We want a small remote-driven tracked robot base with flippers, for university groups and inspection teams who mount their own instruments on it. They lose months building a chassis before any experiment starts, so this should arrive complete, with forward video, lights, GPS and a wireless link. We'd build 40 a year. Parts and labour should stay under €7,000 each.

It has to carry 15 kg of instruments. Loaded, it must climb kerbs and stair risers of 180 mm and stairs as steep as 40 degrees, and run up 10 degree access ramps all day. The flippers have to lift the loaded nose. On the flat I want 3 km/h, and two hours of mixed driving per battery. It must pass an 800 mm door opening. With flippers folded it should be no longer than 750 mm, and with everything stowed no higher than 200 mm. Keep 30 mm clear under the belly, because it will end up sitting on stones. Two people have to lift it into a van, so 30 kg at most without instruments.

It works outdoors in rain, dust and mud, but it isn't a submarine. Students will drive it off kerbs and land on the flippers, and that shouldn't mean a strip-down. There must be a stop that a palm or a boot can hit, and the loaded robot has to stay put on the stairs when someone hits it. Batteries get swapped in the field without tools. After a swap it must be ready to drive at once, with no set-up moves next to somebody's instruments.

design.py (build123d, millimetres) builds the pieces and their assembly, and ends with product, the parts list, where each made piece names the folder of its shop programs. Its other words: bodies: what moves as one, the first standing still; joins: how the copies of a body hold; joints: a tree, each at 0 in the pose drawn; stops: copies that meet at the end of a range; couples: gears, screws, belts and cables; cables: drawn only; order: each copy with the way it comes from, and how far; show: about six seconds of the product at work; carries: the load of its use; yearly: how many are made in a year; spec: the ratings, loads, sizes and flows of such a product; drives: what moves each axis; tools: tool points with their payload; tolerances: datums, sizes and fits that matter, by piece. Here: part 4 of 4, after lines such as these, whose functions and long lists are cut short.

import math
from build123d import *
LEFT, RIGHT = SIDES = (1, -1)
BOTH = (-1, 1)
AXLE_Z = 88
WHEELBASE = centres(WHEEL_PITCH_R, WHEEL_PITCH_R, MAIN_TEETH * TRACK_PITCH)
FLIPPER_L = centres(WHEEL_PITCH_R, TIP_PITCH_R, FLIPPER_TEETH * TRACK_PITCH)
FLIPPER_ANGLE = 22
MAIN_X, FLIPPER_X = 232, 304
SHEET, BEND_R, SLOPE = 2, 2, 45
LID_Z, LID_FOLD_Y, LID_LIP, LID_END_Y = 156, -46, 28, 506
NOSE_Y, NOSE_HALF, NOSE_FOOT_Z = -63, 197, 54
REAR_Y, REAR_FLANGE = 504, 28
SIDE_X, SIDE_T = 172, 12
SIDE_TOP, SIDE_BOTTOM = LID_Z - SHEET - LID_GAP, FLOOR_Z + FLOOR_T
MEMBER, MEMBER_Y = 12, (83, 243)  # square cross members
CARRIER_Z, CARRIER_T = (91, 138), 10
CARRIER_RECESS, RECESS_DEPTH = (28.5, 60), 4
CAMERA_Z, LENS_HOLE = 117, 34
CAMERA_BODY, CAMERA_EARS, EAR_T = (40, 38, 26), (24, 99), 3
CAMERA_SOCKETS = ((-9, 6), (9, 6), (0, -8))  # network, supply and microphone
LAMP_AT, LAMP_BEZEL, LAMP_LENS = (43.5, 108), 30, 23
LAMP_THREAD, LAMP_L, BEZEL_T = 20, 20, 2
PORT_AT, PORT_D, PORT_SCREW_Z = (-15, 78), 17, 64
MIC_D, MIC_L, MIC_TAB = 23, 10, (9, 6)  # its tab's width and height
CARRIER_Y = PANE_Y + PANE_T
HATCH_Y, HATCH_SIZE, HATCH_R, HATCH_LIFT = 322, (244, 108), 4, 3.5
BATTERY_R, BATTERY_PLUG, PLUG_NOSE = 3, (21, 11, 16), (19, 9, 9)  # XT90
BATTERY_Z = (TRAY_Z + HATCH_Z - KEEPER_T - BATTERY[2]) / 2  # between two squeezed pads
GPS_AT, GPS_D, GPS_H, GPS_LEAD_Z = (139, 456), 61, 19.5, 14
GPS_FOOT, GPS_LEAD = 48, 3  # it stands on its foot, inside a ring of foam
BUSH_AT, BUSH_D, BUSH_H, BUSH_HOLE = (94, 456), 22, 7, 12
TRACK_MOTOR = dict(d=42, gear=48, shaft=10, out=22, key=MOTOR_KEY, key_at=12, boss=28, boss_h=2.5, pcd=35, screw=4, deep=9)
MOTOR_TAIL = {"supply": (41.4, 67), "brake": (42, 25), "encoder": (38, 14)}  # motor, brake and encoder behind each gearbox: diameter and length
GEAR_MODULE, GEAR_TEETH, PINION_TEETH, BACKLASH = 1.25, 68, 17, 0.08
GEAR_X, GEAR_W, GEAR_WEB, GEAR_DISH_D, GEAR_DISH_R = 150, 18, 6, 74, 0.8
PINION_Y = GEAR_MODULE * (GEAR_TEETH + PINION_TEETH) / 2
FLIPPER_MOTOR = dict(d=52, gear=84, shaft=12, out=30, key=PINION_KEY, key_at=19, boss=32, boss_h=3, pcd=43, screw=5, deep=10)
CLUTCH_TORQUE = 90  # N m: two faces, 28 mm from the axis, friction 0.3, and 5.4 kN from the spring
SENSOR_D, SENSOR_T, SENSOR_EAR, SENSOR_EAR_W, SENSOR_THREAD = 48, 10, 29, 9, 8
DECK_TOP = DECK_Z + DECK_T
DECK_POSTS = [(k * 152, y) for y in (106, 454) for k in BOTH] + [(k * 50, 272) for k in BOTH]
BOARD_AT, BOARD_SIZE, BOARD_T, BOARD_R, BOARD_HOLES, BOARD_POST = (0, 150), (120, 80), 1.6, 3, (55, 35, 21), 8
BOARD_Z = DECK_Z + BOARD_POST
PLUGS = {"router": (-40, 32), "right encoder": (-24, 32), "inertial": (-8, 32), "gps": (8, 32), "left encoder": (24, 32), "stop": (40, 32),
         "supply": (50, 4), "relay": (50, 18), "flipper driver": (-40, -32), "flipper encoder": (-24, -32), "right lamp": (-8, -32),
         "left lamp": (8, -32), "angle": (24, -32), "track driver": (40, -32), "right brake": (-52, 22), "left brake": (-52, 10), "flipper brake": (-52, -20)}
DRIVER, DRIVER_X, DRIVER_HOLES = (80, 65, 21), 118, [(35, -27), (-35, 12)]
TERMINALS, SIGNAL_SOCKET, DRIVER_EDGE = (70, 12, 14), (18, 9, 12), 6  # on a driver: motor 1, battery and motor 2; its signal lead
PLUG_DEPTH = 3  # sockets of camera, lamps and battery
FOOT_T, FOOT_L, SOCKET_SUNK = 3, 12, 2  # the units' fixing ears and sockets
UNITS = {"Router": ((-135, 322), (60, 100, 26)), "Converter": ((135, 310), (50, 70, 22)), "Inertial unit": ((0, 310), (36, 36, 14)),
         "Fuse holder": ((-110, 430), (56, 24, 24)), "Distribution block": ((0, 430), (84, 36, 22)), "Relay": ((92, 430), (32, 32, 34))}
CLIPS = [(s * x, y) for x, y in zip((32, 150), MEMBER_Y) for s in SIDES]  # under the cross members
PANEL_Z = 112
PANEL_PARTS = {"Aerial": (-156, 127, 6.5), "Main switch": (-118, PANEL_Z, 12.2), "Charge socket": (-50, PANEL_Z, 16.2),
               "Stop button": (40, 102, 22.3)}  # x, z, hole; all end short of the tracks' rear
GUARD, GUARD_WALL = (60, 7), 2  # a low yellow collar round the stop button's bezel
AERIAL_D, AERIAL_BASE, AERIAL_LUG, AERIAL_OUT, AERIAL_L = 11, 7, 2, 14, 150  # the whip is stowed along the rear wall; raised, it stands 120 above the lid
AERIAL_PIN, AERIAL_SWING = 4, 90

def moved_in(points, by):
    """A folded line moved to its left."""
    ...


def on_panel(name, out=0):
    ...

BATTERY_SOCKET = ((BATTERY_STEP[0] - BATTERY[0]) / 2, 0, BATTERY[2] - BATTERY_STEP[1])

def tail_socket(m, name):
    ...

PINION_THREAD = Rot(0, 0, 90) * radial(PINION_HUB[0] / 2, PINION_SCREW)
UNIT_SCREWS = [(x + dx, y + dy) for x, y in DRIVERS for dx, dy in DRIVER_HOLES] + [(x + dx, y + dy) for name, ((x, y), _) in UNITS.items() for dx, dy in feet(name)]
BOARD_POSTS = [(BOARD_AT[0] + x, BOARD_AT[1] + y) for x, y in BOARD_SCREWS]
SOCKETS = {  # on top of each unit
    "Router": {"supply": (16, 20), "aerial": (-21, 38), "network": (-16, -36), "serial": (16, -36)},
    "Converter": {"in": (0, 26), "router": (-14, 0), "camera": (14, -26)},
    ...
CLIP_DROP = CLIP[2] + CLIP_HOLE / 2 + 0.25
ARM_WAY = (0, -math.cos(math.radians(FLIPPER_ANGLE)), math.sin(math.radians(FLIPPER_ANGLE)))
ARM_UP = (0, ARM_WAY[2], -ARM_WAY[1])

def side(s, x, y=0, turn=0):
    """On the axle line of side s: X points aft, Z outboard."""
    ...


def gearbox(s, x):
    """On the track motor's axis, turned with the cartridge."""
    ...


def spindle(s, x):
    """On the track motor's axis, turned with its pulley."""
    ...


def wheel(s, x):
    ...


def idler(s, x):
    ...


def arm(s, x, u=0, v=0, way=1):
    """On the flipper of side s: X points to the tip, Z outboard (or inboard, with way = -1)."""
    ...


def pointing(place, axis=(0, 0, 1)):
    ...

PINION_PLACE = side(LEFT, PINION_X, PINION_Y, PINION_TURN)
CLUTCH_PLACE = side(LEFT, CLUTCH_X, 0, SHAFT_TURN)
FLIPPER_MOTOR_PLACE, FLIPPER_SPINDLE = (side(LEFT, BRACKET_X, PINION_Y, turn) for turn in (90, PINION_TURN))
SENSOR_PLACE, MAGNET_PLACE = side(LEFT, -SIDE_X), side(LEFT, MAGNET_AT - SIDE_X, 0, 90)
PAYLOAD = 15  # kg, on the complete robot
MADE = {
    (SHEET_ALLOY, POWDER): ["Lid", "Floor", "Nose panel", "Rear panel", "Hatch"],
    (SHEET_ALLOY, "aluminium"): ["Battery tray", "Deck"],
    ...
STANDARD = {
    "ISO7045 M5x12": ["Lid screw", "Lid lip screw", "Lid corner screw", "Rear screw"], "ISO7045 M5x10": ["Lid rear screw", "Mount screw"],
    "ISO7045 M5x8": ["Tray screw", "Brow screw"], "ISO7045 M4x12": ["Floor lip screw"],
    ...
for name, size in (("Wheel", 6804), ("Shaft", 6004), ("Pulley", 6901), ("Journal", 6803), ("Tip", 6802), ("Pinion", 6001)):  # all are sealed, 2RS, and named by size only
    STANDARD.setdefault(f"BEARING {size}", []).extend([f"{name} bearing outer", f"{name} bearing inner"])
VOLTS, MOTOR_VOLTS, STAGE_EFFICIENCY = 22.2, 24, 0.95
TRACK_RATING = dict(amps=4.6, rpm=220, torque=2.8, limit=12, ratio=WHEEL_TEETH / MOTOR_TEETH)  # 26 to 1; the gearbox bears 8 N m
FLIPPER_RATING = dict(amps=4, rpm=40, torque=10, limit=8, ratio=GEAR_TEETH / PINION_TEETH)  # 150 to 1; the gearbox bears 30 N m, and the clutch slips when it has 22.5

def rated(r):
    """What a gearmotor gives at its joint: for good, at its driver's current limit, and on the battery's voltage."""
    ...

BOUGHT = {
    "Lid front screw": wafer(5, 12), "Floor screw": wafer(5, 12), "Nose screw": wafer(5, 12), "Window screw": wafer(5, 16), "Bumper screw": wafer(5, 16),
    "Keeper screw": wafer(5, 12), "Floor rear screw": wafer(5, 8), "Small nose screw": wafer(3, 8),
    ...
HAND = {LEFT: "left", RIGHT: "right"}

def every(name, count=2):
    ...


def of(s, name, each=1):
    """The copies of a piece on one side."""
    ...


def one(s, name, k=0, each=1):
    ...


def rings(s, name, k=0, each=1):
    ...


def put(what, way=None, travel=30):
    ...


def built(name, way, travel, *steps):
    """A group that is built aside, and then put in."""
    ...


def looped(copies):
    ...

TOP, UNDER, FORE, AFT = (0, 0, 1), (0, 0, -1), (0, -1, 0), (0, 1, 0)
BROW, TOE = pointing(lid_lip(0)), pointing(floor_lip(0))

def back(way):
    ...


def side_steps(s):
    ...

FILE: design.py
def drive_unit_steps(s):
    """Motor, pulley shaft and cartridge go in from outside as one."""
    out, inward, hand, key_side = (s, 0, 0), (-s, 0, 0), HAND[s], pointing(spindle(s, 0), (1, 0, 0))
    return [
        *built(f"{hand} drive unit", out, 215, put(of(s, "Cartridge")), put(of(s, "Cartridge seal"), inward, 10), put(rings(s, "Pulley"), inward, 45),
               put(of(s, "Pulley shaft"), inward, 85), put(rings(s, "Journal"), inward), put(of(s, "Pulley seal"), out, 45),
               *built(f"{hand} gearmotor", inward, 30, put(of(s, "Track motor") + of(s, "Track motor shaft")), put(of(s, "Motor key"), key_side)),
               put(of(s, "Motor washer", 4), out), put(of(s, "Track motor screw", 4), out, 50),
               put(of(s, "Pulley key"), key_side), put(of(s, "Motor pulley"), out, 40), put(of(s, "Pulley screw"), key_side)),
        put(of(s, "Clamp screw"), TOP, 85), put(of(s, "Clamp nut"), UNDER)]


def running_gear_steps(s):
    """The front wheel brings its belt, which slides onto the motor pulley. The axle block is locked through the rear wheel, once the track is taut."""
    out, inward, hand = (s, 0, 0), (-s, 0, 0), HAND[s]
    discs, keys, spacers, clips = of(s, "Wheel disc", 6), of(s, "Wheel key", 3), of(s, "Wheel spacer", 2), of(s, "Hub circlip", 2)
    front_keys, rear_key = (pointing(axle(s, 0), (1, 0, 0)) for axle in (wheel, idler))
    return [
        *drive_unit_steps(s), put(of(s, "Seal sleeve"), out, 150), put(of(s, "Shaft seal"), out, 150),
        *built(f"{hand} front wheel", out, 140, put(of(s, "Wheel hub")), put(rings(s, "Wheel", 0, 4), inward),
               put(rings(s, "Wheel", 1, 4), out), put(keys[0], front_keys), put(discs[0], out, 125), put(of(s, "Drive pulley"), out, 110), put(of(s, "Drive belt"), out, 110),
               put(discs[1], out, 95), put(of(s, "Wheel collar"), out, 80), put(keys[1], front_keys), put(discs[2], out, 55), put(spacers[0], out, 40), put(discs[3], out),
               put(clips[0], out, 10)),
        *built(f"{hand} rear wheel", out, 60, put(of(s, "Idler hub")), put(rings(s, "Wheel", 2, 4), inward), put(rings(s, "Wheel", 3, 4), out), put(keys[2], rear_key),
               put(discs[4], out, 55), put(spacers[1], out, 40), put(discs[5], out), put(clips[1], out, 10)),
        put(of(s, "Circlip"), out, 10), looped(of(s, "Main cords")), looped(of(s, "Main track")),
        *[put(of(s, name, 6)[2:4], out, 90) for name in ("Block washer", "Block bolt")],
        *built(f"{hand} flipper", out, 80, put(f"{hand.title()} arm block-1"), put(of(s, "Arm plate"), out), put(of(s, "Arm screw", 6), out),
               put(of(s, "Arm hub"), out), put(of(s, "Arm dowel", 2), out), put(of(s, "Arm hub screw", 6), out),
               *built(f"{hand} tip", inward, 30, put(of(s, "Tip wheel")), put(rings(s, "Tip", 0, 2), inward), put(rings(s, "Tip", 1, 2), out),
                      put(of(s, "Tip axle"), inward, 70), put(of(s, "Tip ring"), out)),
               put(of(s, "Cheek"), inward), put(of(s, "Cheek screw", 4), inward), put(of(s, "Tip tension screw", 2), ARM_WAY, 35),
               put(of(s, "Skid", 2), back(ARM_UP)), put(of(s, "Skid screw", 4), back(ARM_UP), 45)),
        put(of(s, "End cap"), out), put(of(s, "End screw"), out), looped(of(s, "Flipper cords")), looped(of(s, "Flipper track"))]


KEY_SIDE, ONTO_CLUTCH = pointing(CLUTCH_PLACE, (1, 0, 0)), (-1, 0, 0)
ORDER = [
    put("Flipper shaft-1"), put("Clutch key-1", KEY_SIDE),
    *built("clutch", (1, 0, 0), 220, put("Clutch hub-1"),
           *[put(copy, ONTO_CLUTCH, 45) for copy in ("Clutch bush-1", "Clutch lining-1", "Flipper gear-1", "Clutch lining-2", "Clutch plate-1", "Clutch spring-1", "Clutch nut-1")],
           put("Clutch nut screw-1", back(KEY_SIDE), 12)),
    put("Clutch screw-1", KEY_SIDE, 8),
    *side_steps(LEFT),
    *built("flipper gearmotor", (-1, 0, 0), 40, put(["Flipper motor-1", "Flipper motor shaft-1"]), put("Pinion key-1", pointing(PINION_PLACE, (1, 0, 0))),
           put("Motor bracket-1", (1, 0, 0), 40), put(every("Flipper motor screw", 4), (1, 0, 0)), put("Pinion-1", (1, 0, 0)), put("Pinion screw-1", pointing(PINION_PLACE * PINION_THREAD))),
    put(every("Bracket screw", 4), (-1, 0, 0)),
    put(every("Cross member"), (-1, 0, 0)), put(of(LEFT, "Cross member screw", 2), (1, 0, 0)),
    *side_steps(RIGHT), put(of(RIGHT, "Cross member screw", 2), (-1, 0, 0)), put("Magnet screw-1", TOP, 8), put(every("Cable clip", len(CLIPS)), UNDER, 10),
    *built("rear", AFT, 50, put("Rear panel-1"), put(every("Rear nut", 4)[:2], UNDER), put(every("Rear nut", 4)[2:], TOP),
           put("Stop button guard-1", AFT), put(["Stop button-1", "Stop button head-1"], AFT, 70), put("Stop button nut-1", FORE, 45),
           put(["Aerial base-1", "Aerial-1"], AFT), put("Aerial nut-1", FORE), put(["Main switch-1", "Charge socket-1"], FORE), put(["Main switch nut-1", "Charge socket nut-1"], AFT)),
    put(every("Rear screw", 4), AFT),
    *built("nose", FORE, 60, put("Nose panel-1"), put("Brow nut-1", back(BROW), 10), put("Toe nut-1", back(TOE), 10), put("Window gasket-1", AFT), put("Window pane-1", AFT),
           put(every("Pane stop"), AFT),
           *built("camera", AFT, 40, put("Camera carrier-1"), put("Camera-1", AFT), put(every("Camera screw"), AFT),
                  *[put(of(s, "Headlight") + of(s, "Headlight reflector"), FORE) for s in SIDES]),
           put(every("Window screw"), FORE), put("Microphone gasket-1", AFT), put(["Microphone-1", "Badge backing-1"], AFT),
           put(every("Small nose screw", 4), FORE), put(every("Badge nut", 3), AFT)),
    put(every("Nose screw"), FORE),
    *built("floor", UNDER, 60, put("Floor-1"), put(every("Deck post", len(DECK_POSTS)), UNDER),
           *built("deck", TOP, 30, put("Deck-1"), put(every("Deck nut", len(UNIT_SCREWS)) + every("Board post", len(BOARD_POSTS)), UNDER),
                  put(["Controller board-1", *every("Motor driver"), *[f"{name}-1" for name in UNITS]], TOP), put(every("Board screw", len(BOARD_POSTS)) + every("Unit screw", len(UNIT_SCREWS)), TOP)),
           put(every("Deck screw", len(DECK_POSTS)), TOP)),
    put(every("Floor screw", 6) + every("Floor rear screw"), UNDER), put(every("Floor lip screw") + ["Toe screw-1"], TOE),
    *running_gear_steps(LEFT), *running_gear_steps(RIGHT),
    put("Lid gasket-1", TOP), put(every("Lid stop", 12), TOP),
    *built("lid", TOP, 80, put("Lid-1"), put("GPS gasket-1", TOP), put("GPS receiver-1", TOP), put("GPS screw-1", UNDER), put("Cable bush-1", TOP),
           *built("tray", UNDER, 30, put("Battery tray-1"), put(every("Tray nut", 6), UNDER), put(["Battery cradle-1", *every("Battery pad", 4)[2:]], TOP, 70)), put(every("Tray screw", 4), TOP)),
    put(every("Lid screw", 4) + every("Lid front screw") + every("Lid rear screw") + every("Mount screw", 4), TOP), put(every("Lid lip screw") + ["Brow screw-1"], BROW),
    put(every("Lid corner screw"), AFT),
    *built("battery", TOP, 70, put("Battery-1"), put("Battery strap-1", (1, 0, 0), 105)), put("Battery plug-1", TOP, 60),
    *built("hatch", TOP, 30, put("Hatch-1"), put("Battery keeper-1", UNDER), put(every("Keeper screw", 4) + every("Bumper"), TOP), put(every("Bumper screw"), TOP),
           put(["Hatch gasket-1", *every("Battery pad")], UNDER), put(every("Hatch stop"), UNDER)),
    put(every("Wing washer"), TOP), put(every("Wing screw"), TOP)]

BODIES = {"frame": [], "aerial": ["Aerial-1"], "pinion": ["Pinion-1", "Pinion screw-1", "Pinion key-1", "Pinion bearing inner-1", "Flipper motor shaft-1"],
          "flippers": ["Flipper shaft-1", "Flipper gear-1", *[f"Clutch {name}-1" for name in ("key", "hub", "screw", "bush", "plate", "spring", "nut", "nut screw")],
                       *every("Clutch lining"), "Angle sensor magnet-1", "Magnet screw-1", "Left arm block-1", "Right arm block-1"]}
# Floor, nose, rear panel and drive plates lie on a bead of sealant, and the fixed screws in metal have a sealing thread-locker; neither is listed
JOINS = [["Brow nut-1", "Nose panel-1", "press"], ["Toe nut-1", "Nose panel-1", "press"], ["Cable bush-1", "Lid-1", "snap"],
         ["Hatch gasket-1", "Hatch-1", "glue"], ["Battery cradle-1", "Battery tray-1", "glue"], ["Battery strap-1", "Battery-1", "glue"], ["Battery plug-1", "Battery-1", "press"],
         *[[copy, ("Battery keeper-1", "Battery tray-1")[k // 2], "glue"] for k, copy in enumerate(every("Battery pad", 4))],
         *[[copy, "Hatch-1", "glue"] for copy in every("Hatch stop")],
         *[[copy, every("Cross member")[k // 2], "glue"] for k, copy in enumerate(every("Cable clip", len(CLIPS)))],
         ["Pinion bearing outer-1", "Left side plate-1", "press"], ["Microphone gasket-1", "Nose panel-1", "glue"], ["GPS gasket-1", "Lid-1", "glue"],
         *[[copy, sheet, "press"] for name, count, sheet in (("Rear nut", 4, "Rear panel-1"), ("Tray nut", 6, "Battery tray-1"), ("Deck post", len(DECK_POSTS), "Floor-1"),
                                                             ("Board post", len(BOARD_POSTS), "Deck-1"), ("Deck nut", len(UNIT_SCREWS), "Deck-1")) for copy in every(name, count)]]
JOINTS = [{"name": "flippers", "type": "hinge", "on": "frame", "moves": "flippers", "at": [0, 0, AXLE_Z], "axis": [1, 0, 0]},
          {"name": "pinion", "type": "hinge", "on": "frame", "moves": "pinion", "at": [GEAR_X, PINION_Y, AXLE_Z], "axis": [1, 0, 0]},
          {"name": "aerial", "type": "hinge", "on": "frame", "moves": "aerial", "at": list(on_panel("Aerial", AERIAL_BASE).position), "axis": list(FORE),
           "range": [0, AERIAL_SWING], "holds_by": ["Aerial base-1", "Aerial-1"]}]
STOPS = [{"joint": "aerial", "at": angle, "between": ["Aerial-1", "Aerial base-1"]} for angle in (0, AERIAL_SWING)]
COUPLES = [{"follows": "pinion", "drive": "flippers", "ratio": -GEAR_TEETH / PINION_TEETH, "between": ["Pinion-1", "Flipper gear-1"]}]
DRIVES = [{"joint": "flippers", "by": ["Flipper motor-1", "Flipper motor shaft-1"], **rated(FLIPPER_RATING)}]
for s, hand in HAND.items():
    discs, keys, spacers, clips = of(s, "Wheel disc", 6), of(s, "Wheel key", 3), of(s, "Wheel spacer", 2), of(s, "Hub circlip", 2)
    outer, inner, hubs = of(s, "Wheel bearing outer", 4), of(s, "Wheel bearing inner", 4), of(s, "Wheel hub") + of(s, "Idler hub")
    BODIES[f"{hand} track"] = discs[:4] + hubs[:1] + keys[:2] + spacers[:1] + clips[:1] + outer[:2] + of(s, "Drive pulley") + of(s, "Wheel collar")
    BODIES[f"{hand} idler"] = discs[4:] + hubs[1:] + keys[2:] + spacers[1:] + clips[1:] + outer[2:]
    BODIES[f"{hand} motor"] = [one(s, name) for name in ("Track motor shaft", "Motor key", "Pulley shaft", "Journal bearing inner", "Pulley bearing inner", "Pulley key",
                                                         "Motor pulley", "Pulley screw")]
    BODIES[f"{hand} tip"] = of(s, "Tip wheel") + of(s, "Tip bearing outer", 2)
    BODIES["flippers"] += inner[:2] + [copy for name, each in (
        ("Shaft bearing inner", 1), ("Seal sleeve", 1), ("Arm hub", 1), ("Arm hub screw", 6), ("Arm dowel", 2), ("End cap", 1), ("End screw", 1), ("Arm plate", 1), ("Cheek", 1),
        ("Arm screw", 6), ("Cheek screw", 4), ("Skid", 2), ("Skid screw", 4), ("Tip axle", 1), ("Tip ring", 1), ("Tip bearing inner", 2), ("Tip tension screw", 2), ("Flipper track", 1),
        ("Flipper cords", 1)) for copy in of(s, name, each)]
    JOINS += [[a, b, "press"] for a, b in (
        *[(copy, one(s, "Drive plate")) for copy in (*of(s, "Dowel", 2), one(s, "Shaft seal"))],
        *[(one(s, name), one(s, "Cartridge")) for name in ("Journal bearing outer", "Pulley bearing outer", "Pulley seal")], (one(s, "Rear axle"), one(s, "Axle block")),
        *[(copy, hubs[k // 2]) for k, copy in enumerate(outer)], *[(copy, hubs[k // 4]) for k, copy in enumerate(discs)],
        *[(copy, one(s, "Tip wheel")) for copy in of(s, "Tip bearing outer", 2)],
        ("Flipper shaft-1", one(s, "Arm hub")), *[(copy, one(s, name)) for copy in of(s, "Arm dowel", 2) for name in ("Arm hub", "Arm plate")])]
    JOINS += [[one(s, "Circlip"), one(s, "Rear axle"), "snap"], *[[*copies, "snap"] for copies in zip(clips, hubs)], [one(s, "Cartridge"), one(s, "Drive plate"), "clamp"],
              *[[one(s, f"{name} track"), one(s, f"{name} cords"), "overmould"] for name in ("Main", "Flipper")],
              [one(s, "Seal sleeve"), "Flipper shaft-1", "glue"],  # retaining compound, which also seals its bore
              [one(s, "Headlight reflector"), one(s, "Headlight"), "glue"]]  # the lamp is sold in one piece
    # The front wheel runs on the flipper shaft, but its angle counts from the hull, as its encoder's does
    for name, on, at in (("track", "frame", side(s, MAIN_X)), ("idler", "frame", side(s, MAIN_X, WHEELBASE)), ("motor", "frame", spindle(s, MAIN_X)),
                         ("tip", "flippers", arm(s, FLIPPER_X, FLIPPER_L))):
        JOINTS += [{"name": f"{hand} {name}", "type": "hinge", "on": on, "moves": f"{hand} {name}", "at": list(at.position), "axis": [1, 0, 0]}]
    COUPLES += [{"follows": f"{hand} {name}", "drive": f"{hand} track", "between": between, "belt": one(s, belt)} for name, between, belt in (
        ("motor", [one(s, "Motor pulley"), one(s, "Drive pulley")], "Drive belt"), *[("idler", [discs[4 + k], discs[k]], "Main track") for k in (0, 1)],
        *[("tip", [one(s, "Tip wheel"), disc], "Flipper track") for disc in discs[2:4]])]
    DRIVES += [{"joint": f"{hand} track", "by": [one(s, "Track motor"), one(s, "Track motor shaft")], **rated(TRACK_RATING)}]

CABLE_BEND = 3.6  # radius, in diameters
LOW, OVER_BOARD, UNDER_TRAY, OVER_UNITS, UNDER_LID = 58, 76, 79, 105, 144  # the heights that the harness runs at
BRAKE_RUN, SIGNAL_RUN, POWER_RUN = 116, 122, 127  # three layers over the motors
HIGH = SIDE_TOP - MEMBER - CLIP_DROP


def cable(d, colour, *corners, bend=CABLE_BEND):
    """A lead along straight runs, with round corners."""
    points = [Vector(*p) for p in corners]
    ways = [(b - a).normalized() for a, b in zip(points, points[1:])]
    through = [(points[0], ways[0])]
    for corner, come, go in zip(points[1:], ways, ways[1:]):
        reach = bend * d * math.tan(math.radians(come.get_angle(go)) / 2)
        through += [(corner - come * reach, come), (corner + go * reach, go)]
    through += [(points[-1], ways[-1])]
    return {"d": d, "finish": f"{colour} plastic", "through": [["frame", [round(v, 2) for v in p], [round(v, 4) for v in way]] for p, way in through]}


def at_height(z, *points):
    return [(p[0], p[1], z) for p in points]


def arch(start, z, *on):
    """The corners of a lead that rises from one socket, runs at one height and drops into another."""
    return start, *at_height(z, start, *on), on[-1]


def pair(*corners):
    """Two thin wires side by side."""
    plan = list(dict.fromkeys(p[:2] for p in corners))
    return [cable(1.5, colour, *[(*moved_in(plan, by)[plan.index(p[:2])], p[2]) for p in corners]) for colour, by in (("red", 1), ("black", -1))]


def socket(name, which):
    (x, y), (_, _, high) = UNITS[name]
    return x + SOCKETS[name][which][0], y + SOCKETS[name][which][1], DECK_TOP + high - SOCKET_SUNK


def plug(name):
    return BOARD_AT[0] + PLUGS[name][0], BOARD_AT[1] + PLUGS[name][1], BOARD_Z + BOARD_T


def on_driver(s, x, y, z):
    return s * DRIVER_X + x, BOARD_AT[1] + y, DECK_TOP + z


def on_motor(place, m):
    return {name: tuple((place * tail_socket(m, name)).position) for name in MOTOR_TAIL}


def from_panel(name, dx, depth):
    return PANEL_PARTS[name][0] + dx, REAR_Y - depth, PANEL_PARTS[name][1]

def cables():
    block, fuse = (lambda which, name=name: socket(name, which) for name in ("Distribution block", "Fuse holder"))
    plus, minus = ((BATTERY_SOCKET[0] + k * 5.5, HATCH_Y, BATTERY_Z + BATTERY_SOCKET[2] + BATTERY_PLUG[2]) for k in BOTH)
    switch_in, switch_out, charge_plus, charge_minus, aerial, stop = (from_panel(*p) for p in (
        ("Main switch", -8, 30), ("Main switch", 8, 30), ("Charge socket", -4, 12), ("Charge socket", 4, 12), ("Aerial", 0, 10), ("Stop button", 0, 39 - GUARD_WALL)))
    motor_out = lambda s, k: on_driver(s, k * 25, DRIVER[1] / 2 - DRIVER_EDGE, TERMINALS[2])
    signal = lambda s: on_driver(s, 0, DRIVER_EDGE - DRIVER[1] / 2, SIGNAL_SOCKET[2])
    motors = {"flipper": on_motor(FLIPPER_MOTOR_PLACE, FLIPPER_MOTOR), **{hand: on_motor(gearbox(s, SIDE_X), TRACK_MOTOR) for s, hand in HAND.items()}}
    angle = tuple((SENSOR_PLACE * Pos(0, SENSOR_EAR, SENSOR_T - PLUG_DEPTH)).position)
    network, camera_supply, audio = ((x, CARRIER_Y + CARRIER_T + CAMERA_BODY[2] - PLUG_DEPTH, CAMERA_Z + z) for x, z in CAMERA_SOCKETS)
    microphone, gps = (PORT_AT[0], NOSE_Y + SHEET + MIC_L, PORT_AT[1]), (GPS_AT[0] - GPS_D / 2 - 2, GPS_AT[1], LID_Z + GPS_LEAD_Z)
    to_router, to_converter = socket("Router", "network"), socket("Converter", "camera")
    clipped = lambda s: [(x, y + dy) for (x, y), runs in zip(CLIPS[s == RIGHT::2], ((-40, 25), (-30, 15))) for dy in runs]
    block_front = UNITS["Distribution block"][0][1] - UNITS["Distribution block"][1][1] / 2
    leads = [
        cable(5, "red", *arch(plus, UNDER_LID, (plus[0], 380), fuse("in"))),
        cable(5, "red", fuse("out"), *at_height(PANEL_Z, fuse("out")), switch_in),
        cable(5, "red", switch_out, *at_height(PANEL_Z, (switch_out[0], 450), block("plus")), block("plus")),
        cable(5, "black", *arch(minus, UNDER_LID, (minus[0], 380), block("minus"))),
        cable(5, "red", *arch(block("to relay"), OVER_UNITS, socket("Relay", "in"))),
        cable(5, "red", *arch(socket("Relay", "out"), OVER_UNITS, block("motor plus"))),
        cable(2.5, "red", charge_plus, (charge_plus[0], 476, PANEL_Z), *at_height(94, (-72, 462), fuse("charge")), fuse("charge")),
        cable(2.5, "black", charge_minus, (charge_minus[0], 476, PANEL_Z), *at_height(94, (-36, 458), block("charge")), block("charge")),
        cable(4.5, "orange", *arch(motors["left"]["supply"], POWER_RUN, motor_out(LEFT, 1))),
        cable(4.5, "orange", *arch(motors["right"]["supply"], POWER_RUN, (-45, 207), (65, 207), motor_out(LEFT, -1))),
        cable(4.5, "orange", *arch(motors["flipper"]["supply"], POWER_RUN, motor_out(RIGHT, 1))),
        *[cable(3.5, "grey", *arch(sockets["encoder"], SIGNAL_RUN, plug(f"{name} encoder"))) for name, sockets in motors.items()],
        *[lead for name, way in (("left", ((34, 208), (-4, 208), (-14, 164))), ("right", ()), ("flipper", ()))
          for lead in pair(*arch(motors[name]["brake"], BRAKE_RUN, *way, plug(f"{name} brake")))],
        cable(3, "grey", angle, (-140, *angle[1:]), *at_height(88, (-140, 96), (2, 96), plug("angle")), plug("angle")),
        cable(3, "grey", *arch(plug("track driver"), OVER_BOARD, signal(LEFT))),
        cable(3, "grey", *arch(plug("flipper driver"), OVER_BOARD, signal(RIGHT))),
        cable(3, "grey", *arch(plug("inertial"), UNDER_TRAY, socket("Inertial unit", "bus"))),
        cable(3, "grey", *arch(plug("router"), SIGNAL_RUN, (-119, 245), socket("Router", "serial"))),
        cable(4.5, "blue", network, (network[0], 5, network[2]), *at_height(HIGH, *clipped(RIGHT), to_router), to_router),
        *pair(camera_supply, (camera_supply[0], 5, camera_supply[2]), *at_height(HIGH, *clipped(LEFT), to_converter), to_converter),
        *pair(*arch(block("board"), UNDER_TRAY, (14, 380), (14, plug("supply")[1]), plug("supply"))),
        *pair(*arch(block("converter"), UNDER_TRAY, (60, 370), socket("Converter", "in"))),
        *pair(*arch(socket("Converter", "router"), UNDER_TRAY + 4, socket("Router", "supply"))),
        *pair(*arch(plug("relay"), BRAKE_RUN, (134, 245), (134, 385), socket("Relay", "coil"))),
        *pair(plug("stop"), *at_height(SIGNAL_RUN, plug("stop"), (122, 250), (122, 385), (stop[0], 430), (stop[0], 440)), (stop[0], 456, stop[2]), stop),
        cable(GPS_LEAD, "black", plug("gps"), *at_height(HIGH, plug("gps"), (112, 245), (112, 400), BUSH_AT), (*BUSH_AT, gps[2]), gps, bend=3.2),
        cable(2.8, "black", aerial, (aerial[0], 460, aerial[2]), *at_height(94, (aerial[0], 420), socket("Router", "aerial")), socket("Router", "aerial")),
        *pair(audio, (audio[0], -15.5, audio[2]), (microphone[0], -15.5, microphone[2]), microphone)]
    for s, hand in HAND.items():
        lamp, lamp_plug = (s * LAMP_AT[0], CARRIER_Y + RECESS_DEPTH + LAMP_L - PLUG_DEPTH, LAMP_AT[1]), plug(f"{hand} lamp")
        leads += pair(lamp, (lamp[0], -12, lamp[2]), *at_height(SIGNAL_RUN, (lamp[0], 25), lamp_plug), lamp_plug)
        for colour, k in (("red", 1), ("black", -1)):
            run = [(31 + 5 * k, block_front), (31 + 5 * k, 394), (85 + 5 * k, 345), (85 + 5 * k, 265), (DRIVER_X + 6 * k, 215), (DRIVER_X + 6 * k, BOARD_AT[1] + DRIVER[1] / 2)]
            leads += [cable(4, colour, *[(s * x, y, LOW) for x, y in run])]
    return leads


product = {
    "name": "Tracked robot base with flippers",
    "yearly": 40,
    "pieces": {**{name: {"folder": name.lower().replace(" ", "_"), "material": material, "finish": finish} for (material, finish), names in MADE.items() for name in names},
               **{name: {"bought": size} for size, names in STANDARD.items() for name in names}, **BOUGHT},
    "bodies": BODIES,
    "joins": JOINS,
    "joints": JOINTS,
    "stops": STOPS,
    "couples": COUPLES,
    "drives": DRIVES,
    "tools": [{"on": "Lid-1", "at": [0, sum(MEMBER_Y) / 2, LID_Z], "payload_kg": PAYLOAD}],
    "tolerances": {"together": [["Arm hub", "Arm plate"]]},  # their two dowel holes are reamed through both, and they stay a pair
    "carries": [{"on": ["Lid-1"], "newtons": 10 * PAYLOAD}],
    # Battery rail, 22.2 V, 35 A peak: battery, plug, 40 A fuse, main switch, distribution block (6 mm2). The charge socket joins behind its own fuse.
    #   The pack's thermistor and protection board are inside it.
    # Motor rail, 22.2 V, 32 A peak: block, relay, block, then a fused 4 mm2 pair to each driver. The left driver (30 A fuse) feeds both track motors and
    #   limits each to 12 A, the right one (10 A fuse) the flipper motor, to 8 A; each motor has a twin 1.5 mm2 lead. The drivers report their currents,
    #   and the controller cuts back to the rated current by these and by the thermistor in each winding.
    # Board rail, 22.2 V, 1 A, fused in the block: the board switches both headlights, the relay's coil and the three brakes
    #   (4 W each, a pair of wires from a plug of its own). The stop button lies in series with coil and brakes: it cuts the drives, and the brakes close.
    #   They also close when the controller or the supply fails, and whenever a drive stands still.
    # 5 V rail, 1 A, made on the board: three encoders, whose leads also bring the thermistors, angle sensor, GPS receiver and inertial unit, each on its own plug.
    #   Two-way serial leads go to both drivers and the router. The angle sensor gives the flippers' place at once, after a start or a slip of the clutch,
    #   so nothing moves until it is commanded; the flipper motor's encoder serves the speed loop.
    # 12 V rail, 3 A, from the converter: router and camera. The camera's network lead and the aerial go to the router, the microphone to the camera.
    "cables": cables(),
    "order": ORDER,
    "show": [{"move": {"aerial": AERIAL_SWING}, "seconds": 0.5},
             {"light": True, "seconds": 0.3},
             {"move": {"left track": 450, "right track": 450}, "seconds": 1},
             {"move": {"left track": 90, "right track": 810}, "seconds": 1},
             {"move": {"flippers": -50}, "seconds": 1.5},
             {"move": {"flippers": FLIPPER_ANGLE + 8, "left track": 990, "right track": 1710}, "seconds": 2}],
    "spec": {"grams": 22000,
             "volts": VOLTS, "run_hours": 2,
             "loads": [{"joint": drive["joint"], "newton_metres": CLUTCH_TORQUE if drive["joint"] == "flippers" else drive["peak"]} for drive in DRIVES]},
}
